Hand-over after Tuesday's visit to the canteen operator

They run noodle counters, own the equipment, and have their own technicians mend it on site with hand tools. Staff are short at noon. They want a six-axis collaborative arm with a twin suction tool that lifts sachets and lids off a conveyor and serves them, ten hours a day, one lift every 10 s.

What they need:
- Reach 954 mm from shoulder axis to tool flange. Payload 5 kg, tool included, centre of mass within 50 mm of the flange. Every joint 180°/s.
- Base turns at least 300° each way. Repeatability ±0.1 mm.
- No fence. Contact forces to ISO/TS 15066.
- If power fails at rest, the flange drops 40 mm at most, and a technician can free any joint without power.
- Drives and brakes can be reached with the arm still on the counter.
- Arm sealed to IP54: steam, splashes, daily wiping.
- 48 V DC, about 350 W in usual work.
- At most 27 kg with the tool, so that two people can lift it.
- Staff can see its state and teach it by hand at the tool.

What it meets:
- Counter: four M8 threads on a 132 mm circle, two 6 mm pins 140 mm apart. The foot, with its connector, has 180 mm of width and 200 mm of depth.
- Tool face: ISO 9409-1-50-4-M6, with an 8-pole M8 socket at 24 V for later tools.
- Packs: two lanes 156 mm apart, each pack at least 55 mm wide and up to 0.2 kg. Neighbours differ by up to 12 mm in height.
- Air: 5 bar from two valves under the counter.

We would build 600 a year. We are a small-robot maker with our own machining and assembly. The toolroom can make at most a dozen simple dies and moulds for a new arm, and one fitter must be able to build and test a joint alone at a bench.

**Design reasoning**

**How far, and what that weighs**

I start with the reach. With 430 mm from shoulder to elbow and 368 mm from elbow to wrist, the flange lies 113.5 mm along and 107 mm across from the first wrist axis. That is 156 mm on the diagonal, and 430 + 368 + 156 = 954 mm.

The worst static case is the arm stretched out level. The payload's centre is then 0.99 m from the shoulder and gives 49 N m. Forearm, wrists and flange, about 7.7 kg at 0.78 m, add 59 N m. The upper arm with its two joints, about 8.5 kg at 0.2 m, adds 17 N m. The shoulder holds about 125 N m and the elbow, by the same sum, about 54 N m. The first wrist has the payload at 0.19 m, or 9.5 N m, and about 12 N m with its own parts. The other two wrists need less. The base lifts nothing and only accelerates.

Six different joints would suit these loads best. One fitter and a dozen dies and moulds argue for two sizes: a large joint three times and a small one three times. The elbow is then stronger than it must be, and I accept its weight for common spares.

The forearm could be a straight tube in the upper arm's plane, but then the elbow couldn't fold. I set it 147 mm to the side, which leaves about 70 mm between the tubes and lets the elbow fold until the wrist nears the base joint. A right-angle bend at the elbow brings the forearm back in line with the base axis.

**One joint in two sizes**

Play at the shoulder is multiplied by the reach: 5 arc minutes in a planetary gear would be 1.4 mm at the flange. I choose strain wave units with built-in crossed roller bearings, size 25 and size 14, both 101 to 1. At 180°/s the motor turns at 3,030 rpm, and the two frameless motors are rated at 3,200 and 3,800 rpm.

At 65% efficiency and 19 A the large motor gives 19/21 × 2.4 × 101 × 0.65 = 142 N m. The gear's average limit of 140 N m governs, against 125 needed. At 28 A the gear's peak of 204 N m governs, so 79 N m is left to accelerate the stretched arm. The small joint is held to 14 N m average and 36 N m peak, against 12.

Everything is stacked round a hollow shaft: output flange, gear, motor, brake, encoders, drive board, cap. The rotor runs in two sealed bearings. A picked shim shuts out their end play. A magnetic ring on the rotor gives the fine angle, and a second on the output tells which turn the motor is on, within one turn of the joint.

The large board loses up to 9 W. An aluminium block carries this to the rear plate, at an estimated 3 K/W, or 27 K.

The T-shaped housings are gravity die cast in A356 over sand cores. Milling them from solid would turn most of the metal into chips, and a pressure die is beyond our toolroom. The core forms the room round the motor sleeve, and the seats are then bored. Foot and both links are cast the same way. Caps, bearing plates and flanges are turned.

The upper arm is a plain tube, 84 mm outside with a 5 mm wall. Its section modulus is 23,100 mm³, so even 260 N m, the brake clutch's highest slip torque without the gear's friction, gives 11 MPa. Near the wrist the forearm is 62 mm across, and the same torque would give 22 MPa there. Even untreated, A356 yields only at about 80 MPa.

**Joining the pieces from outside**

Axial bolts between joints would need either a flange that sticks out or access through a finished gear. I use a spigot inside a collar, with radial countersunk screws and a silicone band over them. The five large couplings have twenty M4 each, the four small ones eight M3. At 260 N m of twist each large screw takes 260/0.05/20 = 260 N; in bending, the outermost take up to twice that. The threads sit 0.1 mm nearer the face than the countersinks, so the cones pull the faces together. One pin allows only one way round.

**Holding when power fails**

A friction brake holds at any angle, but it needs a wide coil round the hollow shaft. I use a sprung pin that drops between the arms of a star on the rotor, drawn back by a 2 W solenoid. The price is free travel. Six arms allow at most 60/101 = 0.6° at a large joint, and four arms 0.9° at a small one. At full reach that adds up to 10 mm from the shoulder, 5.5 mm from the elbow and 2.5 mm from the wrist: 18 mm. With three arms on the large stars, free travel alone would take 33 of the 40 mm allowed. The pin's bracket has its inner corners cut back by 2 mm, so that it passes between the six arms as it goes on.

If the pin drops at speed, something must give. The star sits between dry linings under a 160 N spring. With friction of 0.3 to 0.45 at 17.6 mm it slips at 170 to 260 N m at the joint, above the static load. The gear's friction adds to this when the arm drives the motor: at the same 65% efficiency, 260/0.65 = 400 N m, above the gear's momentary 369 N m. The rotor's inertia takes a share, which is to be worked out; if it is too small, the linings need a narrower spread of friction. A sudden stop is then to be tested. The small joints slip at 26 to 40 N m.

**Wires inside, air outside**

A slip ring would turn without end, but 300° each way doesn't call for one. Loose fine-stranded wires run through an 18 mm bore (12 mm in the wrists) and twist over the joint's length. A drive board in each joint means that only supply and bus pass through.

Two 4 mm air hoses would fill 8 of the wrist's 12 mm and kink when twisted. They run outside, with a loop at each joint cut for its whole range. Couplers at the shoulder let the two lower loops be renewed alone.

**Two packs of unequal height**

One ejector for both cups would lose both packs when one leaks, so each cup has its own. The cups hang 156 mm apart on stems that give way 15 mm against light springs. They are 46 mm across. Even 20 kPa over the 45 mm mouth gives 32 N, against 2 N of pack. The stems slide dry in acetal, so they need no grease above food. An ABS moulding covers the tool.

The last cap carries a light ring with a key in its middle. The tool flange has two teach buttons and the M8 socket.

**Building and mending**

Each joint is built and run in on the bench: stator, shaft, plates, gear, output flange, tube, clutch, brake, board. The arm then grows upward from the foot, with the wires threaded at each coupling. Caps, tool and hoses come last.

For service, three screws free a cap. The solenoid lifts out through a slot in the board, and its knob frees the joint by hand. On the last joint the light ring, key and light board come off first, which takes a pin spanner as well.

**Against the brief**

- Reach 954 mm: met.
- Payload 5 kg: met for static torque at every joint. The bearings' tilting load is to be confirmed with the gear supplier. At the cups, 176 mm out, I allow 2 kg.
- 180°/s: met by motor speed. One lift every 10 s, ten hours a day: to be tested.
- Base 300° each way: met, 360°.
- 48 V DC: met. Repeatability, contact forces, IP54 and 350 W: to be tested. Contact is sensed from motor current alone, through the gear's friction. At full reach 180°/s is 3 m/s, where the payload alone would hit a chest with about 1,000 N, against 280 N allowed. The controller, which isn't in the model, needs safety-rated limits that hold tool and elbow to the speed and the pressing force that measured contacts allow; cycle time may suffer, and whether they leave time for a lift every 10 s is to be worked out.
- Drop at rest: not met on paper. The free travel is 18 mm, but the pin's delay, any slip of the clutch and the arm's flex come on top. Without the gear's friction, the 1.3 J from falling 0.6° under 125 N m make the clutch slip 1.3/(260 − 125) = 0.0096 rad, or 9 mm, at best and 1.3/(170 − 125) = 0.029 rad, or 28 mm, at worst. By the same sum the elbow's clutch then adds 2.5 mm and the first wrist's 2 mm, which makes about 50 mm with the free travel. After a power cut at speed the clutch slips further. The large stars' arms then see an estimated 1,150 MPa, against 950 MPa with three arms and a third less inertia, and they pass the pin every 3.3 ms, which leaves it little time to drop between them. All this is to be tested. A relay must also short the windings at power loss; its braking is to be worked out, also at speed, where it adds to the clutch's 260 N m, or 400 N m with the gear's friction, in a gear that bears 369 N m.
- Freeing a joint: met for a technician with the arm supported. Missed for someone trapped: with a cap to remove, it is too slow. Each cap but the last, where light board and key are in the way, needs a sealed pull to the solenoid's knob, worked without tools but guarded against a stray hand. How it catches the knob as the cap goes on is to be worked out. With those five joints free the tool can be drawn away; how a helper holds the arm meanwhile is to be tested.
- Access on the counter: met for boards and solenoids. Exchanging a board or a star there is missed. The output encoder's hub above them, and the clutch nut above the star, are locked with a low-strength threadlocker that hand tools can break; a high-strength one would need heat. But the tube and shaft under them need a grip to hold them by, so that press fit and gear don't take the torque. Where it can go is to be worked out: the tube's wall is only 1 mm thick at its end, and the nut covers the end of the shaft. A motor or gear means taking the joint out.
- Mass: met at about 24 kg, an estimate with 1 kg for the tool.
- Foot: met, 158 mm wide and 178 mm deep with the panel connector; the cable's plug needs more room behind it than the 22 mm left of 200. This stays open: the socket must move inward, or the buyer be asked for the room. Counter: met for the four bolts on 132 mm. The two 6 mm holes, 140 mm apart, are both round, so one must become a slot to allow for error in the pins' spacing. Tool face (four M6 on 50 mm), 8-pole socket and the two air lines: met.
- Packs: met for lanes, width and the 12 mm height difference. Grip on creased sachets is to be tested.
- State light: met. Hand teaching: the buttons are there, but how lightly the arm follows a hand is to be tested.
- Toolroom: met for dies and moulds, with five of each; the core boxes come on top and are to be agreed. One fitter building and testing a joint alone: to be tested. 600 arms a year are 3,600 joints, and the bench time for them is to be worked out.

Three weak spots remain. Near the ends of travel the hoses bend tighter than their makers advise and will wear early there; they need wider loops, or less travel where the brief allows it. There are no hard stops, so the wires rely on the controller's limits and its count of whole turns. Each joint needs a stop, a trailing one where it turns more than once. The tool has no vacuum switch, so a missed pack goes unnoticed; each cup's line needs one, read through the tool socket.

**Falls too far, frees too slowly**

The relay, the pulls in the caps, the grip on tube and shaft, the stops, the vacuum switches, the slot for the counter's pin and the room for the cable's plug aren't in the model that follows. All seven hold up its release.

design.py (build123d, millimetres) builds the pieces and their assembly, and ends with product, the parts list, where each made piece names the folder of its shop programs. Its other words: bodies: what moves as one, the first standing still; joins: how the copies of a body hold; joints: a tree, each at 0 in the pose drawn; stops: copies that meet at the end of a range; couples: gears, screws, belts and cables; springs: their two ends; order: each copy with the way it comes from, and how far; show: about six seconds of the product at work; stands: false if it is held, hung or bolted down; mounted: what a wall, door or bench holds; part_of: the larger machine; limbs: a latch, tab or flap that bends as part of its piece; carries: the load of its use; yearly: how many are made in a year; spec: the ratings, loads, sizes and flows of such a product; drives: what moves each axis; tools: tool points with their payload; harnesses: wires and cables with their ends, holds and runs, cut to length; tolerances: datums, sizes and fits that matter, by piece. Part 1 of 4:

FILE: design.py
"""Six-axis collaborative arm, 5 kg, 954 mm reach, with a twin suction tool."""
import math
from types import SimpleNamespace

from build123d import *


# ---------------------------------------------------------------- axes and pose
SHOULDER_HEIGHT = 120
UPPER_ARM = 430  # J2 to J3
FOREARM = 368  # J3 to J4
WRIST_SIDE = 114  # J1 to J5, along J2
FLANGE_FACE = 107  # J5 to the tool face
SHOULDER_LEAN = 25  # from upright
ELBOW_BEND = 100  # from straight
TOOL_TURN = -8

# ---------------------------------------------------------------- fits and threads
JOINT_GAP = 0.5  # between a barrel and what it turns
PLAY = 0.02  # on the radius of a small pilot or a bonded seat
FIT = 0.02  # on the radius of the large pilots of gear, plates and couplings, g6 in H7
SPIGOT_BAND = [0, 0.03]  # limits on the diameter of the large couplings' spigots, so that the screws can shut the play
GROUND_FIT = 0.005  # on the radius of the wave generator's ground pilot, h5 in H6
KEY_PLAY = 0.1  # on each side of a coupling's pin
DRAW = 0.1  # a coupling's threads lie nearer to its face than the countersinks, so that the cones draw the faces together
PRESS = 0.02  # a reamed hole under its dowel
STRETCH = 0.975  # a rubber band or grommet over its seat
TIGHT = 0.005  # on the radius of a ground journal, k5
CORD, GLAND = 1.5, 1.2  # an O-ring at rest, and the depth of its room: 20% squeeze
FINE_CORD, FINE_GLAND, FINE_GROOVE = 1, 0.8, 1.3  # a thin one, and the depth and width of its groove
LEAD = 0.5  # lead-in chamfer
BREAK = 0.3  # small chamfer
PITCH, FINE_PITCH = {2.5: 0.45, 3: 0.5, 4: 0.7, 5: 0.8, 6: 1, 8: 1.25}, 0.5  # ISO 261
CLEAR = {2.5: 2.9, 3: 3.4, 4: 4.5, 6: 6.6, 8: 9}  # ISO 273
HEAD = {2.5: 4.5, 3: 5.5, 4: 7, 6: 10, 8: 13}  # ISO 4762
KEY = {2.5: 2, 3: 2.5, 4: 3, 6: 5, 8: 6}
SINK = {3: 6.9, 4: 9}  # countersinks for ISO 10642
SUNK_HEAD = 2.24  # ISO 10642: head over thread
DRILL_POINT = math.tan(math.radians(20))  # the slope that a drill of 140 degrees leaves

# ---------------------------------------------------------------- what all six joints share
SEAM_SLANT = 8  # the cap's seam rises toward the branch
LIP_H, LIP_PLAY, LIP_SEAL, POST_GAP = 3.5, 0.03, 1.7, 0.2  # the cap's spigot; its posts end short, so that it seats on the housing
CAP_DECK, CAP_SKIN, CAP_POCKET_D, CAP_POCKET = 6.8, 2.5, 6.5, 3.7
NYLON_D, NYLON_T = 6, 0.5  # washers that seal the caps' screws and lift the tool board
DISC_T, DISC_SUNK = 1.5, 0.5
PILLAR_ANGLES = (0, 120, 240)  # from the branch
PILLAR_AF, HOLDER_PILLAR = 5.5, 30
BOARD_PILLAR = 15  # the board has pillars of its own, clear of the cap's
BOSS_ANGLES, BOSS_R, RIB_T, CAST_FILLET = (45, 135, 225, 315), 4, 3.5, 1.6
BUS_ANGLE, LEAD_ANGLE, BRAKE_ANGLE = 22, -22, 180  # where wires and solenoid pass the board
BOARD_T, PLATE_T, BEARING_W = 1.6, 6, 7
SEAL_W, SEAL_LIP, SEAL_CONE, MOUTH_SEAT = 4, 0.25, (0.6, 1.3), 6  # the cone of 25 degrees opens the lip as the track goes in
PILOT, REAR_PILOT, AIR_GAP, RUN_GAP = 2, 2.5, 0.6, 0.5
REGISTER_STEP = 0.25  # the front plate falls freely through the gear's bore to a short seat of its own
CAM_SCREW_L, CAM_WALL = 16, 8.5  # the wave generator's screws, and how far the shaft's wall is thick for them
SHIM_T, RELIEF, TUBE_RELIEF, RELIEF_W = 1, 0.25, 0.05, 1  # the shim that shuts the bearings in between the plates, and the grooves at shoulders
STAR_T, STAR_TIP, STAR_GAP = 1.5, 3, 0.4
CLUTCH_W, CLUTCH_PLAY, THRUST_T, LINING_T, NUT_WEB, NUT_SKIRT, NUT_WALL = 5, 0.15, 1, 1, 1.5, 3.7, 1.2
RING_T, RING_GAP, POLE_PAIRS = 2, 1.3, 32  # encoder rings, their distance from the board (0.4 over the chips) and their outer track
HUB_H, HUB_PILOT, HUB_WALL, DRIVER_W, DRIVER_H = 7, 3, 3, 3, 1.5
TUBE_STOP, TUBE_NOSE, GROMMET_T = 1.5, 2.5, 1.5  # the step that the tube is pressed against, and the grommets' seats
HOLDER_T, HOLDER_ARM, HOLDER_RING, TAB_W, TAB_H, TAB_OFF, SLEEVE_T = 1.5, 8, 4, 5, 8, 3.5, 0.5
SOLENOID_D, SOLENOID_L, SOLENOID_THREAD, SOLENOID_PITCH, SOLENOID_NOSE = 13, 20, 8, 0.75, 3.5
PIN_D, PIN_PLAY, PIN_STROKE, ARMATURE_D, ARMATURE_L = 4, 0.06, 3.5, 6, 7
KNOB_D, KNOB_T, KNOB_STEM, KNOB_GRIP = 8, 2.5, 2, 2
BRACKET_IN, BRACKET_OUT, BRACKET_W, BRACKET_H, BRACKET_THROAT, BRACKET_CORNER = 6.5, 11, 21, 14, 3.5, 2
BRACKET_EAR, BRACKET_EAR_D, BRACKET_PEG_D, BRACKET_PEG_H, BRACKET_TAP = 8.5, 10.5, 7, 1.5, 4.5
BRACKET_HOLES = [(7.5, -7), (7.5, 7)]  # from the pin
HEAT_R, PAD_W, PAD_L, PAD_T, PAD_SQUEEZE = 38, 10, 40, 1, 0.2  # the gap pad under a large board's bridge
HEAT_POST, HEAT_TAP, HEAT_FOOT_W, HEAT_FOOT_L, HEAT_FOOT_T, HEAT_CORNER = 6, 7.5, 10, 34, 4.5, 4.5  # the block under it
HEAT_BED, HEAT_H = PAD_L + 1, BOARD_PILLAR - PAD_T + PAD_SQUEEZE
HEAT_POSTS = [(0, side * (HEAT_BED + HEAT_POST) / 2) for side in (-1, 1)]
HEAT_HOLES = [(10.5, -12), (10.5, 12)]  # from the pad's middle


def joint_sizes(pick):
    """A joint's sizes, large or small. z is its axis, from the middle of the branch toward the cap; the branch points along x."""
    s = SimpleNamespace(name=pick("Large", "Small"))
    s.barrel_r, s.mouth_r, s.cap_r, s.belly = pick(62.5, 41.5), pick(59, 39.5), pick(61.5, 41), 10
    s.mouth, s.seam = pick(-70, -59), pick(51, 43)
    s.branch, s.branch_r, s.blend = pick(77, 54), pick(57, 38.5), pick(4, 3)
    s.band_w, s.band_r, s.band_crown = pick(11, 9), pick(57.5, 38.5), 0.7
    s.cap_edge, s.disc_r, s.pillar_r = pick(6, 5), pick(48, 27.5), pick(53, 32)
    s.collar_r, s.spigot_r, s.dish_r = pick(55.5, 36.5), pick(50, 32), pick(43, 26)  # coupling
    s.screw, s.coupling_n, s.coupling_l = pick(4, 3), pick(20, 8), pick(12, 10)
    s.screw_z, s.key_d, s.key_l = s.band_w / 2, pick(5, 4), pick(12, 10)  # its screws and its pin
    s.lip_r, s.cap_bore = pick(59.4, 38.6), pick(56.5, 36)
    s.room_r, s.sleeve_r, s.boss_circle, s.floor_t = pick(58, 37.5), pick(47, 28.5), pick(48, 30.5), pick(10.5, 8)
    s.ribs, s.way_w, s.slot_w = pick((105, 135, 165, 195, 225, 255), (90, 135, 180, 225, 270)), pick(20, 12), pick(17, 9)
    # Strain wave gear, silk-hat unit of size 25 or 14 with its crossed roller bearing
    s.gear_r, s.ring_r, s.race_r, s.tooth_r, s.cam_r = pick(55, 35), pick(42.5, 25), pick(45, 27), pick(31.3, 18), pick(30.4, 17.3)
    s.ring_w, s.roller_w, s.hat_t = pick(12, 8), pick(19, 13.5), pick(3, 2)
    s.gear_circle, s.ring_circle, s.gear_n, s.gear_turn = pick(51, 32), pick(38.5, 22), pick(12, 8), pick(0, 22.5)
    s.gear_l, s.ring_l, s.web_t, s.front_t, s.front_land = pick(35, 25), pick(12, 10), pick(6, 4.5), pick(4, 3), pick(2.5, 2)
    s.cam_screw, s.cam_circle, s.cam_web, s.cam_bore = pick(3, 2.5), pick(14, 9.25), pick(10, 10.5), pick(11, 7)
    s.cam_hub, s.well_r, s.flange_boss, s.flange_nose = pick(20, 13), pick(23.5, 17), pick(27, 19), pick(12, 9)
    s.ring_cord, s.hat_cord, s.track_r, s.mouth_seat = pick(33, 18.5), pick(46, 28), pick(52.5, 32.5), pick(56.5, 36)  # radii of its seals
    s.gear_average, s.gear_peak = pick(140, 14), pick(204, 36)  # N m
    # Frameless motor 85 x 23 or 50 x 14, sealed bearings 61807 or 61805
    s.stator_r, s.gap_r, s.rotor_bore, s.stack, s.coil, s.coil_r = pick(42.5, 25), pick(31.5, 17.5), pick(25.5, 13), pick(23, 14), pick(5.5, 4), pick(40.3, 23.4)
    s.neck_r, s.journal_r, s.bearing_r, s.seal_r = pick(41, 24), pick(17.5, 12.5), pick(23.5, 18.5), pick(21, 16)
    s.motor_torque, s.motor_amps, s.amps, s.peak_amps = pick(2.4, 0.42), pick(21, 4.4), pick(19, 3), pick(28, 6)  # the motor's rating; the drive's limits, without end and for 2 s
    s.tube_r, s.nose_r, s.tube_seat, s.tube_bore, s.shaft_bore = pick(11, 7.5), pick(10, 7), pick(10, 6.75), pick(9, 6), pick(11.75, 8)
    s.tube_press = pick(0.02, 0.015)  # on the radius, u6 in H7: it still grips when the flange is warm
    s.tail_r, s.flat_r = pick(15, 10), pick(14, 9.3)
    s.pin_circle, s.star_arms, s.star_root, s.star_fillet = pick(30, 24), pick(6, 4), pick(9, 6.5), pick(7, 3)
    s.encoder_r, s.pole_w, s.track_gap = pick(22.25, 16.75), pick(2, 1.5), pick(4, 3.6)  # rings for the readers iC-MU200 and iC-MU150
    s.reader_r = POLE_PAIRS * s.pole_w / math.pi - s.track_gap / 2  # midway between the two tracks
    s.branch_socket, s.tube_socket, s.motor_socket = pick((43, 62), (28, 62)), pick((42, 148), (27, 145)), pick((46, -84), (30, -85))  # radius and angle on the board
    s.board_angles = pick((55, 160, 208), (97, 208, 303))  # its pillars; the large board's stand by the bus sockets, and the heat block holds its far side
    # Heights, from the output end up
    s.face = s.mouth - JOINT_GAP
    s.ring_z = s.face + pick(5, 4)
    s.roller_z = s.ring_z + s.ring_w
    s.hat_z = s.roller_z + s.roller_w
    s.front_z = s.hat_z + s.hat_t
    s.seat_z = s.front_z + s.front_t
    s.floor_z = s.seat_z + s.floor_t
    s.seal_z = s.front_z + pick(-3.5, 0)
    s.bearing_z = s.seal_z + SEAL_W + SHIM_T
    s.stack_z = s.bearing_z + BEARING_W + pick(2, 5)
    s.shoulder_z = s.stack_z + s.stack
    s.rear_z = s.shoulder_z + pick(10, 7.5)
    s.deck_z, s.journal_z = s.rear_z + PLATE_T, pick(s.rear_z - REAR_PILOT, s.shoulder_z)
    s.clutch_z, s.board_z = s.deck_z + 0.5, s.deck_z + BOARD_PILLAR
    s.star_z = s.clutch_z + THRUST_T + LINING_T
    s.wave_z = s.star_z + STAR_T + LINING_T + THRUST_T
    s.shaft_z, s.tail_z = s.roller_z + RUN_GAP, s.board_z - RING_GAP - RING_T - NUT_WEB
    s.encoder_z = s.board_z + BOARD_T + RING_GAP
    s.cam_z = s.shaft_z + PILOT
    s.web_z, s.well_z, s.neck_z = s.ring_z - s.web_t, s.ring_z - RUN_GAP - SEAL_W, s.cam_z + CAM_WALL + 1
    s.tube_z, s.tube_top = s.face - s.band_w + TUBE_STOP, s.encoder_z + HUB_H + TUBE_NOSE
    s.holder_z = s.deck_z + HOLDER_PILLAR
    s.cap_pillar = pick(15, 12)
    s.ledge_z = s.holder_z + HOLDER_T + s.cap_pillar + POST_GAP
    s.top = s.ledge_z + CAP_DECK
    s.key_slot = 1.5 * s.key_d + 0.5
    s.plate_r, s.way_r, s.front_r, s.cam_pilot = s.room_r - 1, (s.sleeve_r + s.room_r) / 2, s.gear_r - REGISTER_STEP, s.journal_r - 1
    return s


LARGE, SMALL = joint_sizes(lambda large, small: large), joint_sizes(lambda large, small: small)
SHOULDER_SIDE, WRIST_STEP = LARGE.branch - LARGE.face, SMALL.branch - SMALL.face
WRIST_SOCKET, LIGHT_SOCKET = (34, 216), (20.3, 217)  # the large board's fused outlet, and the small one's for the light
SECOND_SOCKET = (52.2, LARGE.motor_socket[1])  # for the second half of a large motor's winding
JAW_LOW = LARGE.star_z - LARGE.deck_z - STAR_GAP
JAW_HIGH = JAW_LOW + STAR_T + 2 * STAR_GAP

# ---------------------------------------------------------------- foot
FOOT_R, FOOT_RIM, FOOT_NECK_R, FOOT_BULGE = 79, 11, 59, (72, 27)
FOOT_TOP = SHOULDER_HEIGHT + LARGE.face
FOOT_NECK = FOOT_TOP - LARGE.band_w
BOLT, BOLT_L, BOLT_CIRCLE, BOLT_ANGLES = 8, 25, 66, (45, 135, 225, 315)
WASHER_D, WASHER_T = 16, 1.6  # ISO 7089
POCKET_BACK, POCKET_W, POCKET_FLARE, POCKET_CORNER, POCKET_DRAFT = 57.2, 34, 35, 12, 1.2
LABEL_W, LABEL_H, LABEL_OUT, LABEL_BEVEL = 42, 32, 80, 3
FOOT_ROOM_R, LID_R, LID_T, LID_SUNK, LID_CIRCLE, LID_ANGLES = 50.5, 60, 1.5, 5, 56.5, (0, 60, 120, 180, 240, 300)
LID_SEAL_R, LID_THREAD = 53, 5.3
INLET_THREAD, INLET_PITCH, INLET_Z, INLET_L = 20, 1.5, 18, 10
EARTH_LUG, EARTH_X, EARTH_Z, EARTH_T = 12, 44, 13.5, 8
TIE_X, TIE_HOLE = 35, 4  # the earth lug's nose holds the wires' tie
LOCATOR_D, LOCATOR_DEPTH, LOCATOR_CIRCLE = 6, 7, 70  # two H7 holes in the sole for the counter's pins
LOBE_W, LOBE = 44, [(0, EARTH_Z), (71, EARTH_Z, -3), (66, 25, -8), (52, 35), (0, 35)]  # cored between the bolt pockets

# ---------------------------------------------------------------- links
ARM_R, ARM_WALL = 42, 5
ARM_COLLAR = [(57, 0, 0.5), (57, 8, -8), (47, 16, -6), (43.5, 24), (ARM_R, 25)]  # radius, distance from the coupling, corner
ARM_LENGTH = UPPER_ARM - 2 * LARGE.branch
FORE_AXIS = SHOULDER_SIDE + LARGE.face + WRIST_STEP - WRIST_SIDE  # the tube's distance from the elbow coupling
FORE_END = FOREARM - SMALL.branch
FORE_ROWS = [  # x and z inside the bend, x and z outside it, half width, wall
    (58, 11, -58, 11, 58, 10), (57.5, 22, -58, 36, 57.5, 5), (57, 31, -47, 69, 54, 5), (59, 38, -20, 99, 48, 5),
    (66, 42, 20, 112, 39, 5), (82, 42.5, 65, 112, 33.5, 5), (110, 43, 110, 111, 33, 5), (155, 43.5, 155, 110, 32.5, 5),
    (200, 44, 200, 109, 32, 5), (245, 45, 245, 108, 31.5, 5), (294, 45.5, 294, 107.5, 31, 5)]
FORE_COLLAR = [(38.5, 0, 0.5), (38.5, 7, -8), (33.5, 15, -8), (32, 23)]
FORE_TAPER = 1 / 90
FORE_BORE = 26.5

# ---------------------------------------------------------------- light cap
LIGHT_RIM, LENS_H, LENS_T, LENS_SKIRT = 72, 5, 2.5, 4.5
LENS_THREAD, LENS_PITCH, LENS_RELIEF, LENS_SOCKET = 76, 1, 1.5, 6
SPANNER_D, SPANNER_DEPTH, SPANNER_CIRCLE, SPANNER_ANGLES = 2.5, 1.7, 34, (45, 135, 225, 315)  # holes for a pin spanner
KEY_R = 27
KEY_FLANGE, KEY_T, KEY_SQUEEZE, KEY_POST_D, KEY_GAP, KEY_TRAVEL, KEY_SPAN, SWITCH_H = 3, 1.5, 1.3, 5, 0.5, 1.2, 16, 5.1
KEY_H = LIGHT_RIM + LENS_H - SMALL.top - BOARD_T
LIGHT_BOARD_R, LIGHT_LEDGE_R, LIGHT_ANGLES, LIGHT_SCREW = 36, 28, (60, 180, 300), 2.5

# ---------------------------------------------------------------- tool flange, ISO 9409-1-50-4-M6; z from the tool face
REGISTER_R, REGISTER_H, RECESS_R, RECESS_H, TOOL_CIRCLE, TOOL_SCREW, TOOL_THREAD, DOWEL_D, DOWEL_L = 31.5, 4, 15.75, 6, 25, 6, 10, 6, 12
FLANGE_R, FLANGE_H = 38, FLANGE_FACE + SMALL.face
FLANGE_ROOM_R, FLANGE_LEDGE, FLANGE_WELL_R, FLANGE_WELL = 31, 17, 20, 13
TOOL_BOARD_R, TOOL_BOARD_HOLES = 29.5, [(0, -25), (0, 25)]
TIE_BRIDGE, TIE_SPAN, TIE_SLOT = (14, 8), 5, (4, 2)  # two slots in the tool board for the bus wires' tie
PORT_Z, PORT_THREAD, PORT_PITCH, PORT_SEAT_D, PORT_SEAT_R, PORT_L = 26, 10, 0.75, 14, 36, 9
BUTTON_ANGLES, SOCKET_ANGLE = (-57, -117), 93

# ---------------------------------------------------------------- suction tool; z from the tool face
TOOL_LONG, TOOL_SHORT, TOOL_H, TOOL_CORNER, TOOL_ROOT = (196, 46), (76, 146), 98, 9, 9
COVER_DRAFT, COVER_EDGE, COVER_RIM = 1, 3.5, 2
TOOL_PLATE_T, TOOL_SPIGOT, COVER_WALL, PLATE_INSET, DOWEL_SEAT = 8, 4, 2.5, 3, 5.97
POST_AF, POST_L, POST_WELL_R, POST_PLACES = 7, 80, 5, [(-23, -58), (23, -58), (23, 58), (-23, 58)]
COVER_WASHER_D, COVER_WASHER_T = 9, 0.8  # ISO 7089
POST_END = TOOL_PLATE_T + POST_L
STEM_X, STEM_D, STEM_OUT = 78, 12, 46
BLOCK_D, BLOCK_L, BLOCK_HOLES, BLOCK_DEPTH, WINDOW_W = 28, 86, [(0, -8), (0, 8)], 66, 13
STEM_IN, STEM_STROKE, STEM_PLAY, STEM_BORE, STEM_FLAT = 31, 15, 0.1, 4.2, 4.5
STOP_DOWN, PLUG_DOWN, PORT_DOWN, STOP_D, STOP_L, STOP_SLOT, PLUG_L = 4.5, 7, 17, 3, 18, 3.2, 5  # from the stem's top
STEM_SPRING_D, STEM_WIRE = 10.7, 0.7
BARB_L, BARB_NECK, BARB_D = 14, 7.5, 9
CUP_NECK_D, CUP_NECK, CUP_D, CUP_H, CUP_LIP = 22, 24, 46, 32, 1
CUP_GRIP = 0.4  # on the radius, under the barb
AIR_PORT, HOSE_D, AIR_PLACES = 5, 4, [(-11, 52), (11, 52)]
FITTING_D, FITTING_L, FITTING_STUD, EJECTOR_D, EJECTOR_L, EJECTOR_STUD = 10, 16.7, 4, 13, 36, 3.5
STRAP_W, STRAP_T, FORE_STRAP_R, ELBOW_STRAP_R, ELBOW_STRAP_WIDE = 18, 1.5, 31.3, 34, 35.5
CLIP_T, CLIP_L, CLIP_SAG = 1.2, 12, 0.2  # wall, length, and the hollow under its foot on a large barrel
FORE_STRAP_X, ELBOW_STRAP_X, FORE_WRAP_X = FORE_END - 33, 88, 192
FORE_WRAP_R = FORE_ROWS[8][4] + (FORE_ROWS[8][0] - FORE_WRAP_X) * FORE_TAPER
HOSE_SIDE, UPPER_SIDE, ARM_STRAP_Z, ARM_CLIP_Z = -120, -90, 44, (86, 100)  # round and along the upper arm
COUPLER_D, COUPLER_L, COUPLER_PITCH, COUPLER_LIFT = 9, 30, 10, 7
COUPLER_SIDE, COUPLER_Z, COUPLER_SKEW = -106, -24, 33  # the pair lies aslant on the shoulder's branch
WRAP_D, WRAP_BACK, WRAP_W, FORE_WRAP_W = 13, 8, 12, 36
OVER_COLLAR = [(65, -113, -11), (63.5, -122, 5), (58, -125, 17), (50, -123, 32)]  # radius, angle and height of the hoses' way; the inner two are the wrap's turns
GUIDE_H, GUIDE_FOOT, GUIDE_FOOT_T, GUIDE_POST, GUIDE_D = 18, 14, 2, 10, 19  # the clip that stands on the first wrist barrel
GUIDE_ANGLE, GUIDE_Z, GUIDE_RISE, GUIDE_SINK = 80, -4, 35, 0.1  # the barrel is that much thinner there than at its belly
BEND_R, BEND_D, BEND_ANGLE, BEND_ROLL, BEND_TURNS = 15, 16, 150, 5, 5  # the wrapped bend that this clip holds
LOOP_CLIP = (125, 12, -90)  # angle, height and skew on the shoulder's barrel
SHOULDER_CLIP, WRIST_CLIP = (200, 15, -35), (-102, -6, -52)  # the same under that barrel and on the second wrist barrel
TURRET_CLIPS, HAND_CLIP = [(82, -19), (52, -19)], (100, -28, 10)  # the same on the branches of the first and the last barrel

DOWN, UP = (Align.CENTER, Align.CENTER, Align.MAX), (Align.CENTER, Align.CENTER, Align.MIN)


# ================================================================ sketching aids
def polar(r, angle, z=0):
    return Vector(r * math.cos(math.radians(angle)), r * math.sin(math.radians(angle)), z)


def spaced(count, first=0):
    return [first + 360 * k / count for k in range(count)]


def circle_of(r, angles, z, flip=False):
    """Places on a bolt circle; their z points out of the face."""
    return [Pos(polar(r, a, z)) * Rot(180 * flip, 0, 0) for a in angles]


def spokes(r, angles, z):
    """Places round a cylinder; their z points outward."""
    return [Rot(0, 0, a) * Pos(r, 0, z) * Rot(0, 90, 0) for a in angles]


def coupling_places(s, r, z):
    return spokes(r, spaced(s.coupling_n, 180 / s.coupling_n), z)


def key_place(r, z):
    """The one pin that lets a coupling go together one way only. The screws clamp the collar to the spigot; that and their cones carry the torque, without play."""
    return spokes(r, [0], z)[0]


def contour(corners):
    """Points of a closed outline. A corner's third number is its chamfer, or its radius if negative; an arc's end carries its centre."""
    points = []
    for before, here, after in zip(corners[-1:] + corners[:-1], corners, corners[1:] + corners[:1]):
        p, size = Vector(*here[:2]), here[2] if len(here) > 2 else 0
        a, b = (Vector(*before[:2]) - p).normalized(), (Vector(*after[:2]) - p).normalized()
        if size > 0:
            points += [(p + a * size, None), (p + b * size, None)]
        elif size < 0:
            half = math.radians(a.get_angle(b)) / 2
            back = -size / math.tan(half)
            points += [(p + a * back, None), (p + b * back, p - (a + b).normalized() * size / math.sin(half))]
        else:
            points.append((p, None))
    return points


def section(corners, plane=Plane.XZ):
    points = contour(corners)
    with BuildSketch(plane) as sketch:
        with BuildLine():
            for (a, _), (b, centre) in zip(points[-1:] + points[:-1], points):
                if centre is None:
                    Line(a, b)
                else:
                    ThreePointArc(a, centre + ((a + b) / 2 - centre).normalized() * (a - centre).length, b)
        make_face()
    return sketch.sketch


def ring_section(inner, outer, low, high, edge=0):
    return [(inner, low, edge), (outer, low, edge), (outer, high, edge), (inner, high, edge)]


def turned(corners):
    with BuildPart() as piece:
        revolve(section(corners), Axis.Z)
    return piece.part


def drill(places, d, depth):
    with Locations(*places):
        Cylinder(d / 2, depth, align=DOWN, mode=Mode.SUBTRACT)


def tap_blind(places, size, depth):
    drill(places, size, depth)
    drill(places, size - PITCH[size], depth + 2 * PITCH[size])


def countersink(places, size, depth):
    r, sink = CLEAR[size] / 2, SINK[size] / 2
    cutter = turned([(0, -depth), (r, -depth), (r, r - sink), (sink + 0.2, 0.2), (0, 0.2)])
    with Locations(*places):
        add(cutter, mode=Mode.SUBTRACT)


def collar_holes(s, frame):
    """The countersunk holes and the pin's slot of a coupling collar whose face lies at the frame's origin and looks along its z."""
    wall, half = s.collar_r - s.spigot_r, s.key_d / 2 + KEY_PLAY
    countersink([frame * p for p in coupling_places(s, s.collar_r, -s.screw_z)], s.screw, wall + 0.5)
    flank = [(0, half + LEAD), (LEAD, half), (s.key_slot, half)]
    slot = section(flank + [(x, -y) for x, y in flank[::-1]], Plane(frame * key_place(s.spigot_r + wall / 2, 0)))
    extrude(slot, wall / 2 + 1, both=True, mode=Mode.SUBTRACT)


def spigot_holes(s, frame):
    """The tapped holes and the reamed one of a coupling spigot that stands on the frame's origin along its z."""
    drill([frame * p for p in coupling_places(s, s.spigot_r + 1, s.screw_z - DRAW)], s.screw, s.spigot_r - s.dish_r + 1.5)
    drill([frame * key_place(s.spigot_r + 1, s.key_d)], s.key_d - PRESS, s.spigot_r - s.dish_r + 1.5)


def driver_slot(r, top):
    with Locations((0, 0, top)):
        Box(2 * r + 1, DRIVER_W, DRIVER_H, align=DOWN, mode=Mode.SUBTRACT)


def seam_plane(s, lift=0):
    return Plane(Pos(0, 0, s.seam + lift) * Rot(0, -SEAM_SLANT, 0))


def branch_frame(s):
    return Pos(s.branch, 0, 0) * Rot(0, 90, 0)


def wire_ways(s):
    """The two notches by which wires pass the rear plate and the board."""
    with BuildSketch() as ways:
        with Locations(*[Rot(0, 0, a) * Pos(s.sleeve_r + s.way_w, 0) for a in (BUS_ANGLE, LEAD_ANGLE)]):
            RectangleRounded(2 * s.way_w, s.way_w, 3.5)
    return ways.sketch


# ================================================================ joint: made pieces
def housing_skin(s, stock=0):
    """The T from outside; stock is added where the casting is machined."""
    with BuildPart() as skin:
        with BuildSketch(Plane.XZ.rotated((0, 0, 170))):
            with BuildLine():
                ThreePointArc((s.mouth_r, s.mouth), (s.barrel_r, s.belly), (s.cap_r, s.top))
                Polyline((s.cap_r, s.top), (0, s.top), (0, s.mouth - 5), (s.mouth_r, s.mouth - 5), (s.mouth_r, s.mouth))
            make_face()
        revolve(axis=Axis.Z)
        with BuildSketch(Plane.YZ.rotated((-80, 0, 0))):
            Circle(s.branch_r)
        extrude(amount=s.branch)
        fillet(skin.edges().filter_by(GeomType.BSPLINE), s.blend)
        split(bisect_by=Plane.YZ.offset(s.branch - s.band_w + stock / 2), keep=Keep.BOTTOM)
        with BuildSketch(Plane.YZ.offset(s.branch + stock)):
            Circle(s.collar_r + min(stock, 1.2))
        extrude(amount=-s.band_w - stock - 1)
        split(bisect_by=Plane.XY.offset(s.mouth - stock), keep=Keep.TOP)
        split(bisect_by=seam_plane(s, stock), keep=Keep.BOTTOM)
    return skin.part


def housing_seats(s):
    """Seats of joint seal, gear, front plate, stator and rear plate, from the mouth up."""
    step = s.mouth + MOUTH_SEAT
    return [(s.mouth_seat + BREAK, s.mouth), (s.mouth_seat, s.mouth + BREAK), (s.mouth_seat, step), (s.gear_r, step, BREAK), (s.gear_r, s.front_z), (s.front_r, s.front_z + LEAD),
            (s.front_r, s.seat_z), (s.stator_r, s.seat_z, BREAK), (s.stator_r, s.shoulder_z), (s.neck_r, s.shoulder_z), (s.neck_r, s.rear_z + 3)]


def motor_sleeve(s, stock):
    """The gear's room and the sleeve that stands on it, as one solid"""
    with BuildPart() as sleeve:
        with BuildSketch(Plane.XY.offset(s.floor_z)) as outline:
            Circle(s.sleeve_r)
            with Locations(*circle_of(s.boss_circle, BOSS_ANGLES, 0)):
                Circle(BOSS_R)
            fillet([v for v in outline.vertices() if abs(math.hypot(v.X, v.Y) - s.sleeve_r) < 0.001 and abs(v.Y) > 1], 3)
        extrude(amount=s.rear_z + stock - s.floor_z)
        with Locations((0, 0, s.floor_z)):
            Cylinder(s.mouth_r, -s.mouth, align=DOWN, rotation=(0, 0, 170))
        fillet([e for e in sleeve.edges().filter_by_position(Axis.Z, s.floor_z - 0.01, s.floor_z + 0.01) if not e.is_closed], CAST_FILLET)
    return sleeve.part


def housing_room(s, stock=0):
    """The cored room round the motor sleeve and in the branch"""
    with BuildPart() as room:
        revolve(section([(0, s.floor_z), (s.room_r, s.floor_z, -CAST_FILLET), (s.room_r, s.top + 10), (0, s.top + 10)], Plane.XZ.rotated((0, 0, 170))), Axis.Z)
        with BuildSketch(Plane.YZ.rotated((-80, 0, 0))):
            Circle(s.spigot_r + 0.5)
        extrude(amount=s.branch - s.band_w - 1)
        add(motor_sleeve(s, stock), mode=Mode.SUBTRACT)
        with BuildSketch(Plane.XY.offset(s.floor_z)):
            with Locations(*[Rot(0, 0, a) * Pos(s.way_r, 0) for a in s.ribs]):
                Rectangle(s.room_r - s.sleeve_r + 2, RIB_T)
        extrude(amount=s.shoulder_z - s.floor_z, mode=Mode.SUBTRACT)
        with Locations(Rot(0, 0, LEAD_ANGLE) * Pos(s.stator_r, 0, s.shoulder_z - 2)):  # the motor leads' slot, open through the stator's shoulder
            Box(12, s.slot_w, s.deck_z - s.shoulder_z, align=UP)
    return room.part


def housing(s):
    with BuildPart() as piece:
        add(housing_skin(s))
        add(housing_room(s), mode=Mode.SUBTRACT)
        revolve(section([(0, s.mouth), *housing_seats(s), (0, s.rear_z + 3)]), Axis.Z, mode=Mode.SUBTRACT)
        drill(circle_of(s.gear_circle, spaced(s.gear_n, s.gear_turn), s.floor_z), s.screw, s.floor_t)
        tap_blind(circle_of(s.boss_circle, BOSS_ANGLES, s.rear_z), 3, 7.5)
        drill([branch_frame(s)], 2 * s.spigot_r, s.band_w + 1.5)
        with Locations(branch_frame(s)):
            Cone(s.spigot_r, s.spigot_r + LEAD, LEAD, align=DOWN, mode=Mode.SUBTRACT)
        collar_holes(s, branch_frame(s))
        add(seam_plane(s).location * turned([(0, -LIP_H - 0.3), (s.lip_r, -LIP_H - 0.3), (s.lip_r, -LEAD), (s.lip_r + 2 * LEAD, LEAD), (0, LEAD)]), mode=Mode.SUBTRACT)
    return piece.part


def output_flange_section(s, dished=True):
    end, top, spigot, rim = s.face - s.band_w, s.mouth + MOUTH_SEAT + 1.5, s.spigot_r - FIT, s.mouth_seat - 0.3
    dish = [(s.flange_nose, end, BREAK), (s.flange_nose, end + TUBE_NOSE), (s.flange_boss, end + TUBE_NOSE), (s.flange_boss, s.web_z), (s.dish_r, s.web_z), (s.dish_r, end, LEAD)]
    return [(s.tube_bore, end), *dish * dished, (spigot, end, LEAD), (spigot, s.face), (rim, s.face, BREAK), (rim, s.face + 2, BREAK), (s.track_r, s.face + 2), (s.track_r, top, 1),
            (s.ring_r, top, LEAD), (s.ring_r, s.ring_z), (s.well_r, s.ring_z, LEAD), (s.well_r, s.well_z), (s.tube_seat, s.well_z, BREAK), (s.tube_seat, s.tube_z), (s.tube_bore, s.tube_z)]


def output_flange(s):
    with BuildPart() as piece:
        revolve(section(output_flange_section(s)), Axis.Z)
        drill(circle_of(s.ring_circle, spaced(s.gear_n), s.ring_z), CLEAR[s.screw], s.web_t)
        spigot_holes(s, Pos(0, 0, s.face) * Rot(180, 0, 0))
    return piece.part


def cable_tube_section(s, stock=0):
    seat, r, shoulder = s.tube_seat + s.tube_press + stock, s.tube_r - PLAY + stock, s.encoder_z + HUB_PILOT
    return [(s.tube_bore, s.tube_z), (seat, s.tube_z, BREAK + stock), (seat, s.neck_z), (r, s.neck_z, BREAK), (r, shoulder, 0.15), (s.nose_r, shoulder),
            (s.nose_r, s.tube_top, BREAK), (s.tube_bore, s.tube_top)]


def cable_tube(s):  # pressed into the output flange, it stands free in the motor shaft, shields the wires and carries the output encoder's hub
    shoulder = s.encoder_z + HUB_PILOT
    with BuildPart() as piece:
        revolve(section(cable_tube_section(s)), Axis.Z)
        revolve(section(ring_section(s.nose_r - BREAK, s.tube_r, shoulder, shoulder + RELIEF_W)), Axis.Z, mode=Mode.SUBTRACT)
        revolve(section(ring_section(s.tube_seat - TUBE_RELIEF, s.tube_r, s.neck_z - RELIEF_W, s.neck_z)), Axis.Z, mode=Mode.SUBTRACT)
    return piece.part


def encoder_hub_section(s, tapping=0):
    seat, rim, bore = s.tail_r - PLAY, s.tail_r + HUB_WALL, s.nose_r - tapping
    return [(s.tube_r, 0, BREAK), (seat, 0, BREAK), (seat, RING_T), (rim, RING_T, BREAK), (rim, HUB_H, BREAK), (bore, HUB_H), (bore, HUB_PILOT), (s.tube_r, HUB_PILOT)]


def encoder_hub(s):  # screwed from above onto the tube's shoulder, which sets the ring's gap, and locked by low-strength threadlocker in thread and pilot
    with BuildPart() as piece:
        revolve(section(encoder_hub_section(s)), Axis.Z)
        driver_slot(s.tail_r + HUB_WALL, HUB_H)
    return piece.part


def clutch_nut_section(s, tapping=0):
    """z from the shaft's end."""
    seat, skirt, rim, bore, top = s.tail_r - PLAY, s.tail_r + NUT_WALL, s.tail_r + CLUTCH_W, s.tail_r - tapping, NUT_WEB + RING_T
    return [(s.shaft_bore, 0), (bore, 0), (bore, -NUT_SKIRT), (skirt, -NUT_SKIRT, BREAK), (skirt, 0), (rim, 0, BREAK), (rim, NUT_WEB, BREAK), (seat, NUT_WEB), (seat, top, BREAK), (s.shaft_bore, top)]


def clutch_nut(s):  # screwed tight against the shaft's end and locked by low-strength threadlocker, it sets the clutch spring's height and carries the motor's encoder ring
    with BuildPart() as piece:
        revolve(section(clutch_nut_section(s)), Axis.Z)
        revolve(section(ring_section(s.shaft_bore, s.tail_r + 0.1, -RELIEF_W, 0)), Axis.Z, mode=Mode.SUBTRACT)
        driver_slot(s.tail_r, NUT_WEB + RING_T)
    return piece.part


def shaft_reliefs(s):
    return s.bearing_z + BEARING_W - RELIEF_W, s.journal_z


def motor_shaft_section(s, stock=0):
    front, rear, seat, collar, tail = s.bearing_z + BEARING_W, s.journal_z, s.rotor_bore - PLAY, s.rotor_bore + 1.2, s.tail_r
    abut, journal = s.journal_r + 1.7, s.journal_r + TIGHT + stock
    middle = [(collar, front), (collar, s.stack_z), (seat, s.stack_z), (seat, rear - 2 * LEAD)]
    if seat > abut:
        middle = [(abut, front), (abut, front + 0.5), (collar, front + 0.5), (collar, s.stack_z), (seat, s.stack_z), (seat, s.shoulder_z + 1, LEAD), (abut, s.shoulder_z + 1), (abut, rear)]
    socket = [(s.shaft_bore, s.cam_z + CAM_WALL), (s.cam_bore, s.cam_z + CAM_WALL - DRILL_POINT * (s.shaft_bore - s.cam_bore)), (s.cam_bore, s.cam_z), (s.cam_pilot - stock, s.cam_z), (s.cam_pilot - stock, s.shaft_z, BREAK + stock)]
    return [*socket, (journal, s.shaft_z, LEAD + stock), (journal, front), *middle, (journal, rear), (journal, s.clutch_z, BREAK + stock),
            (tail, s.clutch_z), (tail, s.tail_z, BREAK), (s.shaft_bore, s.tail_z, BREAK)]


def motor_shaft(s):
    with BuildPart() as piece:
        revolve(section(motor_shaft_section(s)), Axis.Z)
        with Locations(*[Rot(0, 0, a) * Pos(s.flat_r + 1, 0, s.clutch_z) for a in spaced(2)]):  # flats for the thrust washers
            Box(2, 2 * s.tail_r, s.tail_z - s.clutch_z, align=UP, mode=Mode.SUBTRACT)
        for z in shaft_reliefs(s):
            revolve(section(ring_section(s.journal_r - RELIEF, s.journal_r + 1, z, z + RELIEF_W)), Axis.Z, mode=Mode.SUBTRACT)
        tap_blind(circle_of(s.cam_circle, spaced(4), s.cam_z, flip=True), s.cam_screw, CAM_SCREW_L - s.cam_web + 1)
    return piece.part


def bearing_spacer_section():
    return ring_section(SMALL.journal_r + 0.05, SMALL.journal_r + 1.8, SMALL.shoulder_z, SMALL.rear_z - REAR_PILOT)


def make_bearing_spacer():  # the small rotor's bore leaves its shaft no shoulder for the rear bearing
    return turned(bearing_spacer_section())


def front_plate_section(s):
    """Its rim's land is so short that it can't wedge in its seat at any tilt."""
    lip, low, top, hub, rim = s.journal_r + 1, s.seal_z - 1.5, s.bearing_z + BEARING_W, s.bearing_r + 3.5, s.front_r - FIT
    nose = min(hub, s.cam_r - 0.3)
    return [(lip, low), (nose, low, BREAK), (nose, s.front_z), (rim, s.front_z, s.front_t - s.front_land - LEAD), (rim, s.seat_z, LEAD), (hub, s.seat_z), (hub, top - 0.5, BREAK),
            (s.bearing_r, top - 0.5, LEAD), (s.bearing_r, s.seal_z + SEAL_W), (s.seal_r, s.seal_z + SEAL_W, BREAK), (s.seal_r, s.seal_z), (lip, s.seal_z)]


def front_plate(s):
    with BuildPart() as piece:
        revolve(section(front_plate_section(s)), Axis.Z)
        drill(circle_of(s.gear_circle, spaced(s.gear_n, s.gear_turn), s.seat_z), CLEAR[s.screw], s.front_t)
    return piece.part


def rear_plate_section(s):
    """Its lip closes round the shaft, between the bearing and the dry clutch."""
    low, shoulder, lip, spigot = s.rear_z - REAR_PILOT, s.bearing_r - 1.5, s.journal_r + RUN_GAP, s.neck_r - FIT
    top = low + BEARING_W
    return [(s.bearing_r, low, LEAD), (spigot, low, LEAD), (spigot, s.rear_z), (s.plate_r, s.rear_z, BREAK), (s.plate_r, s.deck_z, BREAK),
            (lip, s.deck_z, BREAK), (lip, top + RUN_GAP), (shoulder, top + RUN_GAP), (shoulder, top), (s.bearing_r, top)]


def brake_frame(s):
    """On the rear plate under the locking pin; x points outward."""
    return Rot(0, 0, BRAKE_ANGLE) * Pos(s.pin_circle, 0, s.deck_z)


HEAT_AT = Rot(0, 0, LARGE.motor_socket[1]) * Pos(HEAT_R, 0, LARGE.deck_z)


def heat_places(s, places, z):
    """Places on the heat block, which only the large joints need."""
    return [HEAT_AT * Pos(*p, z) for p in places if s is LARGE]


def rear_plate_threads(s):
    return circle_of(s.pillar_r, PILLAR_ANGLES + s.board_angles, s.deck_z) + [brake_frame(s) * Pos(*p) for p in BRACKET_HOLES] + heat_places(s, HEAT_HOLES, 0)


def rear_plate(s):
    with BuildPart() as piece:
        revolve(section(rear_plate_section(s)), Axis.Z)
        drill(circle_of(s.boss_circle, BOSS_ANGLES, s.deck_z), CLEAR[3], PLATE_T)
        drill(rear_plate_threads(s), 3, PLATE_T + REAR_PILOT)
        drill([brake_frame(s)], BRACKET_PEG_D, BRACKET_PEG_H + 0.5)
        extrude(Pos(0, 0, s.rear_z) * wire_ways(s), PLATE_T, mode=Mode.SUBTRACT)
    return piece.part


def heat_block_outline(off=0):
    """A bar under the bridge, with a foot toward the rim; counter-clockwise."""
    side, toe, end, foot, corner = PAD_W / 2 + off, PAD_W / 2 + HEAT_FOOT_W + off, HEAT_BED / 2 + HEAT_POST + off, HEAT_FOOT_L / 2 + off, -1 - off
    half = [(toe, foot, corner), (side, foot, off - HEAT_CORNER), (side, end, corner), (-side, end, corner)]
    return half + [(x, -y, r) for x, y, r in half[::-1]]


def make_heat_block():  # takes the board's 9 W to rear plate and housing at about 3 K/W, with paste under it; its posts set the pad's squeeze
    with BuildPart() as piece:
        extrude(section(heat_block_outline(), Plane.XY), BOARD_PILLAR, dir=(0, 0, 1))
        with Locations((PAD_W / 2 + HEAT_FOOT_W / 2, 0, HEAT_FOOT_T)):
            Box(HEAT_FOOT_W, 2 * HEAT_BED, BOARD_PILLAR, align=UP, mode=Mode.SUBTRACT)
        with Locations((0, 0, HEAT_H)):
            Box(PAD_W, HEAT_BED, PAD_T, align=UP, mode=Mode.SUBTRACT)
        tap_blind([(*p, BOARD_PILLAR) for p in HEAT_POSTS], 3, HEAT_TAP)
        countersink([(*p, HEAT_FOOT_T) for p in HEAT_HOLES], 3, HEAT_FOOT_T)
    return piece.part


def brake_star(s):  # light, with short arms that spring under the pin's blow at full speed, to an estimated 1150 MPa in the large joints; then it slips between its linings
    hub, tip = s.tail_r + CLUTCH_W, s.pin_circle + PIN_D / 2
    with BuildPart() as piece:
        with BuildSketch() as star:
            Circle(hub)
            with PolarLocations(0, s.star_arms, BRAKE_ANGLE + 180 / s.star_arms):
                Polygon((hub - 1, -s.star_root / 2), (tip, -STAR_TIP / 2), (tip, STAR_TIP / 2), (hub - 1, s.star_root / 2), align=None)
            fillet([v for v in star.vertices() if abs(v.Y) > 1 and math.hypot(v.X, v.Y) < hub + 1], s.star_fillet)
            fillet([v for v in star.vertices() if math.hypot(v.X, v.Y) > tip], 1)
            Circle(s.tail_r + CLUTCH_PLAY, mode=Mode.SUBTRACT)
        extrude(amount=STAR_T)
    return piece.part


def thrust_washer(s):  # keyed by the shaft's flats, so that nothing slips on spring or nut
    with BuildPart() as piece:
        with BuildSketch(mode=Mode.PRIVATE) as bore:
            Circle(s.tail_r + CLUTCH_PLAY)
            Rectangle(2 * s.flat_r + CLUTCH_PLAY, 3 * s.tail_r, mode=Mode.INTERSECT)
        Cylinder(s.tail_r + CLUTCH_W, THRUST_T, align=UP)
        extrude(bore.sketch, THRUST_T, mode=Mode.SUBTRACT)
    return piece.part


def brake_lining(s):  # dry, friction 0.3 to 0.45: the large joints slip at 170 to 260 N m, the small ones at 26 to 40
    return turned(ring_section(s.tail_r + CLUTCH_PLAY, s.tail_r + CLUTCH_W, 0, LINING_T))


def make_brake_bracket():  # a fork that guides the pin above and below the star; its peg takes the blow into the rear plate
    with BuildPart() as piece:
        with Locations(((BRACKET_OUT - BRACKET_IN) / 2, 0)):
            Box(BRACKET_IN + BRACKET_OUT, BRACKET_W, BRACKET_H, align=UP)
        chamfer(piece.edges().filter_by(Axis.Z).group_by(Axis.X)[0], BRACKET_CORNER)  # so that it passes between the star's arms
        revolve(section([(0, -BRACKET_PEG_H), (BRACKET_PEG_D / 2 - PLAY, -BRACKET_PEG_H, BREAK), (BRACKET_PEG_D / 2 - PLAY, 0), (0, 0)]), Axis.Z)
        with Locations(((BRACKET_THROAT - BRACKET_IN) / 2, 0, JAW_LOW)):
            Box(BRACKET_IN + BRACKET_THROAT, BRACKET_W, JAW_HIGH - JAW_LOW, align=UP, mode=Mode.SUBTRACT)
        drill([(0, 0, BRACKET_H)], PIN_D, BRACKET_H + BRACKET_PEG_H)
        drill([(0, 0, BRACKET_H)], SOLENOID_THREAD, BRACKET_TAP)
        drill([(0, 0, BRACKET_H)], SOLENOID_THREAD - SOLENOID_PITCH, BRACKET_TAP + 2 * SOLENOID_PITCH)
        drill([(*p, BRACKET_H) for p in BRACKET_HOLES], BRACKET_EAR_D, BRACKET_H - BRACKET_EAR)
        drill([(*p, BRACKET_H) for p in BRACKET_HOLES], CLEAR[3], BRACKET_H)
    return piece.part


def holder_tabs(s):
    """The two upright tabs that wires are tied to, over the tube and over the bus notch; x points along the flat to their roots."""
    return [Pos(TAB_OFF, 0), Pos(s.pillar_r - 7.5, s.way_w / 2 + 4.75) * Rot(0, 0, -90)]

def holder_blank(s, tab_end):
    """The cable holder in the flat, with its tabs reaching to their x = tab_end."""
    eye = s.tube_r + 4
    with BuildSketch() as blank:
        Circle(eye + HOLDER_RING)
        with Locations(*[Rot(0, 0, a) * Pos(s.pillar_r / 2, 0) for a in PILLAR_ANGLES]):
            SlotCenterToCenter(s.pillar_r, HOLDER_ARM)
        Circle(s.cap_bore - 0.5, mode=Mode.INTERSECT)
        Circle(eye, mode=Mode.SUBTRACT)
        with Locations(*[tab * Pos(tab_end, 0) for tab in holder_tabs(s)]):
            Rectangle(eye - tab_end, TAB_W, align=(Align.MIN, Align.CENTER))
        with Locations(*circle_of(s.pillar_r, PILLAR_ANGLES, 0)):
            Circle(CLEAR[3] / 2, mode=Mode.SUBTRACT)
    return blank.sketch


def cable_holder(s):
    t, root = HOLDER_T, 2 * HOLDER_T + 1
    with BuildPart() as piece:
        extrude(holder_blank(s, root), t)
        for tab in holder_tabs(s):
            extrude(tab * section([(root, 0), (root, t), (t, t, -t), (t, TAB_H), (0, TAB_H), (0, 0, -2 * t)]), TAB_W / 2, both=True)
    return piece.part


def drive_board(s):
    with BuildPart() as piece:
        with BuildSketch():
            Circle(s.plate_r)
            Circle(s.shaft_bore, mode=Mode.SUBTRACT)
            add(wire_ways(s), mode=Mode.SUBTRACT)
            with Locations((s.sleeve_r, 0)):
                Rectangle(s.way_w, 2 * s.way_w, align=(Align.MIN, Align.CENTER), mode=Mode.SUBTRACT)
            with Locations(Pos(0, 0, -s.deck_z) * brake_frame(s) * Pos(15, 0)):
                SlotCenterToCenter(30, SOLENOID_D + 2, mode=Mode.SUBTRACT)
            with Locations(*[Rot(0, 0, a) * Pos(s.pillar_r + 10, 0) for a in PILLAR_ANGLES[1:]]):
                SlotCenterToCenter(20, PILLAR_AF + 2.5, mode=Mode.SUBTRACT)
            with Locations(*circle_of(s.pillar_r, s.board_angles, 0)):
                Circle(1.6, mode=Mode.SUBTRACT)
            for post in heat_places(s, HEAT_POSTS, -s.deck_z):
                with Locations(post):
                    Circle(CLEAR[3] / 2, mode=Mode.SUBTRACT)
        extrude(amount=BOARD_T)
    return piece.part


def seam_ring(s):  # drawn with its fitted outside and its free bore
    """A crowned elastic band over the coupling screws."""
    with BuildPart() as piece:
        with BuildSketch(Plane.XZ):
            with BuildLine():
                ThreePointArc((s.band_r, 0), (s.band_r + s.band_crown, s.band_w / 2), (s.band_r, s.band_w))
                Polyline((s.band_r, s.band_w), (s.collar_r * STRETCH, s.band_w), (s.collar_r * STRETCH, 0), (s.band_r, 0))
            make_face()
        revolve(axis=Axis.Z)
    return piece.part


def cap_skirt(s):
    return math.floor(s.seam - LIP_H - s.cap_r * math.tan(math.radians(SEAM_SLANT)))


def cap_section(s):
    low, well, seat = cap_skirt(s), s.pillar_r - 4, s.disc_r + 0.2
    return [(0, s.top - CAP_SKIN), (well, s.top - CAP_SKIN), (well, s.ledge_z, 1), (s.cap_bore, s.ledge_z), (s.cap_bore, low), (s.cap_r, low),
            (s.cap_r, s.top, -s.cap_edge), (seat, s.top), (seat, s.top - DISC_SUNK), (0, s.top - DISC_SUNK)]


def cap(s, corners):
    """It seats on the housing's slanted rim, and a spigot with an O-ring centres it there."""
    lip, root, upper, lower = s.lip_r - LIP_PLAY, s.lip_r - FINE_GLAND, FINE_GROOVE / 2 - LIP_SEAL, -FINE_GROOVE / 2 - LIP_SEAL
    rebate = [(lip - 2 * BREAK, -LIP_H - BREAK), (s.cap_r + 3, -LIP_H - BREAK), (s.cap_r + 3, 0), (lip, 0), (lip, upper), (root, upper), (root, lower), (lip, lower), (lip, BREAK - LIP_H)]
    with BuildPart() as piece:
        revolve(section(corners), Axis.Z)
        split(bisect_by=seam_plane(s, -LIP_H), keep=Keep.TOP)
        add(seam_plane(s).location * turned(rebate), mode=Mode.SUBTRACT)
        drill(circle_of(s.pillar_r, PILLAR_ANGLES, s.top), CAP_POCKET_D, CAP_POCKET)
        drill(circle_of(s.pillar_r, PILLAR_ANGLES, s.top), CLEAR[3], CAP_DECK)
    return piece.part


def cap_disc(s):
    with BuildPart() as piece:
        Cylinder(s.disc_r, DISC_T, align=UP)
    return piece.part


# ================================================================ joint: bought pieces
def rigid_ring(s):
    with BuildPart() as piece:
        revolve(section([(s.tooth_r + 0.1, s.ring_z), (s.ring_r - FIT, s.ring_z, LEAD), (s.ring_r - FIT, s.roller_z, LEAD), (s.tooth_r + 0.1, s.roller_z)]), Axis.Z)
        revolve(section(ring_section(s.ring_cord, s.ring_cord + FINE_GROOVE, s.ring_z, s.ring_z + FINE_GLAND)), Axis.Z, mode=Mode.SUBTRACT)
        drill(circle_of(s.ring_circle, spaced(s.gear_n), s.roller_z), s.screw, s.ring_w)
    return piece.part


def track(r, z, size):  # the row of rollers or balls
    return [(r, z - size), (r + size, z), (r, z + size)]


def roller_inner_ring(s):
    return turned([(s.tooth_r + 1, s.roller_z), (s.race_r, s.roller_z), *track(s.race_r, s.roller_z + s.roller_w / 2, 2), (s.race_r, s.hat_z - 0.5), (s.tooth_r + 1, s.hat_z - 0.5)])


def roller_outer_ring(s):
    low, r = s.roller_z + 0.5, s.gear_r - FIT
    with BuildPart() as piece:
        revolve(section([(r, low, BREAK), (r, s.hat_z), (s.race_r + 0.05, s.hat_z), *track(s.race_r + 0.05, s.roller_z + s.roller_w / 2, 2)[::-1], (s.race_r + 0.05, low)]), Axis.Z)
        drill(circle_of(s.gear_circle, spaced(s.gear_n, s.gear_turn), s.hat_z), CLEAR[s.screw], s.roller_w)
    return piece.part


def flexspline(s):
    inside, r, web = s.cam_r + 0.1, s.gear_r - FIT, s.front_z - 0.5
    with BuildPart() as piece:
        revolve(section([(inside, s.ring_z + 1), (s.tooth_r, s.ring_z + 1), (s.tooth_r, web - 0.7), (s.race_r, web - 0.7), (s.race_r, s.hat_z),
                         (r, s.hat_z), (r, s.front_z, BREAK), (s.race_r, s.front_z), (s.race_r, web), (inside, web)]), Axis.Z)
        revolve(section(ring_section(s.hat_cord, s.hat_cord + FINE_GROOVE, s.front_z - FINE_GLAND, s.front_z)), Axis.Z, mode=Mode.SUBTRACT)
        drill(circle_of(s.gear_circle, spaced(s.gear_n, s.gear_turn), s.front_z), CLEAR[s.screw], s.hat_t)
    return piece.part


def wave_generator(s):  # cam and flexible bearing as one piece
    """The cam is solid under its bearing, whose bore is 45.2 or 25. Its hardened, ground hub is the tube seal's track."""
    well, seat, end, pilot = s.cam_circle + HEAD[s.cam_screw] / 2 + 0.3, s.cam_z - s.cam_web, s.well_z + RUN_GAP, s.cam_pilot - GROUND_FIT
    with BuildPart() as piece:
        revolve(section([(s.cam_bore, seat), (well, seat), (well, end), (s.cam_hub - SEAL_CONE[0], end), (s.cam_hub, end + SEAL_CONE[1]), (s.cam_hub, s.ring_z + 1),
                         (s.cam_r, s.ring_z + 1, BREAK), (s.cam_r, s.roller_z, BREAK), (pilot, s.roller_z), (pilot, s.cam_z, LEAD), (s.cam_bore, s.cam_z, BREAK)]), Axis.Z)
        drill(circle_of(s.cam_circle, spaced(4), s.cam_z), CLEAR[s.cam_screw], s.cam_web)
    return piece.part


def stator(s):
    return turned(ring_section(s.gap_r, s.stator_r - PLAY, s.stack_z, s.shoulder_z))


def end_winding(s):
    return turned([(s.gap_r + 0.5, 0), (s.coil_r, 0), (s.coil_r, s.coil, -1), (s.gap_r + 0.5, s.coil, -1)])


def rotor(s):
    return turned(ring_section(s.rotor_bore, s.gap_r - AIR_GAP, s.stack_z, s.shoulder_z, LEAD))


def bearing_inner_ring(s):
    corners = ring_section(s.journal_r, s.journal_r + 1.9, 0, BEARING_W, BREAK)
    return turned(corners[:2] + track(s.journal_r + 1.9, BEARING_W / 2, 1.5) + corners[2:])


def bearing_outer_ring(s):
    return turned(ring_section(s.journal_r + 1.95, s.bearing_r, 0, BEARING_W, BREAK) + track(s.journal_r + 1.95, BEARING_W / 2, 1.5)[::-1])


def lip_seal(r, seat):
    """Its lip points down; lip and rim are drawn free."""
    lip, rim = r - SEAL_LIP, seat + 0.1
    return turned([(lip, 0.5), (r + 1, 0.5), (r + 1.5, SEAL_W - 1), (seat - 1, SEAL_W - 1), (seat - 1, 0), (rim, 0, BREAK), (rim, SEAL_W), (r + 0.5, SEAL_W), (lip, 1.5)])


def shaft_seal(s):
    return lip_seal(s.journal_r, s.seal_r)


def tube_seal(s):  # in the output flange, its lip toward the gear: it keeps the grease from the gap round the tube
    return lip_seal(s.cam_hub, s.well_r)


def joint_seal(s):
    return lip_seal(s.track_r, s.mouth_seat)


def o_ring(bore_r, cord=CORD):
    """Stretched onto its seat, and not yet squeezed."""
    with BuildPart() as piece:
        Torus(bore_r + cord / 2, cord / 2)
    return piece.part


def cap_seal(s):
    return o_ring(s.lip_r - FINE_GLAND, FINE_CORD)


def make_gap_pad():  # drawn free
    with BuildPart() as piece:
        Box(PAD_W, PAD_L, PAD_T, align=UP)
    return piece.part


def wave_spring(s):  # at its working height
    return turned(ring_section(s.tail_r + NUT_WALL + 0.3, s.tail_r + CLUTCH_W - 0.5, s.wave_z, s.tail_z))


def bearing_shim(s):
    return turned(ring_section(s.bearing_r - 2.5, s.bearing_r - 0.25, 0, SHIM_T))


def encoder_ring(s):
    return turned(ring_section(s.tail_r, s.encoder_r, 0, RING_T, BREAK))


def grommet(s, nose):
    r = nose * STRETCH
    return turned([(s.tube_bore, 0), (r, 0), (r, 0.5 - TUBE_NOSE), (r + GROMMET_T, 0.5 - TUBE_NOSE), (r + GROMMET_T, GROMMET_T, -1), (s.tube_bore, GROMMET_T, -1)])


def make_tab_sleeve():
    with BuildPart() as piece:
        with BuildSketch(Plane.XY.offset(2 * HOLDER_T)):
            with Locations((HOLDER_T / 2, 0)):
                RectangleRounded(HOLDER_T + 2 * SLEEVE_T, TAB_W + 2 * SLEEVE_T, SLEEVE_T)
                Rectangle(HOLDER_T, TAB_W, mode=Mode.SUBTRACT)
        extrude(amount=TAB_H - 2 * HOLDER_T + SLEEVE_T)
    return piece.part


def make_brake_solenoid():
    nose, room, tail, r = PIN_D / 2 + 0.1, ARMATURE_D / 2 + 0.1, KNOB_STEM / 2 + 0.1, SOLENOID_D / 2
    return turned([(tail, SOLENOID_L - 2), (room, SOLENOID_L - 2), (room, 1), (nose, 1), (nose, -SOLENOID_NOSE), (SOLENOID_THREAD / 2, -SOLENOID_NOSE),
                   (SOLENOID_THREAD / 2, 0), (r, 0), (r, SOLENOID_L, LEAD), (tail, SOLENOID_L)])
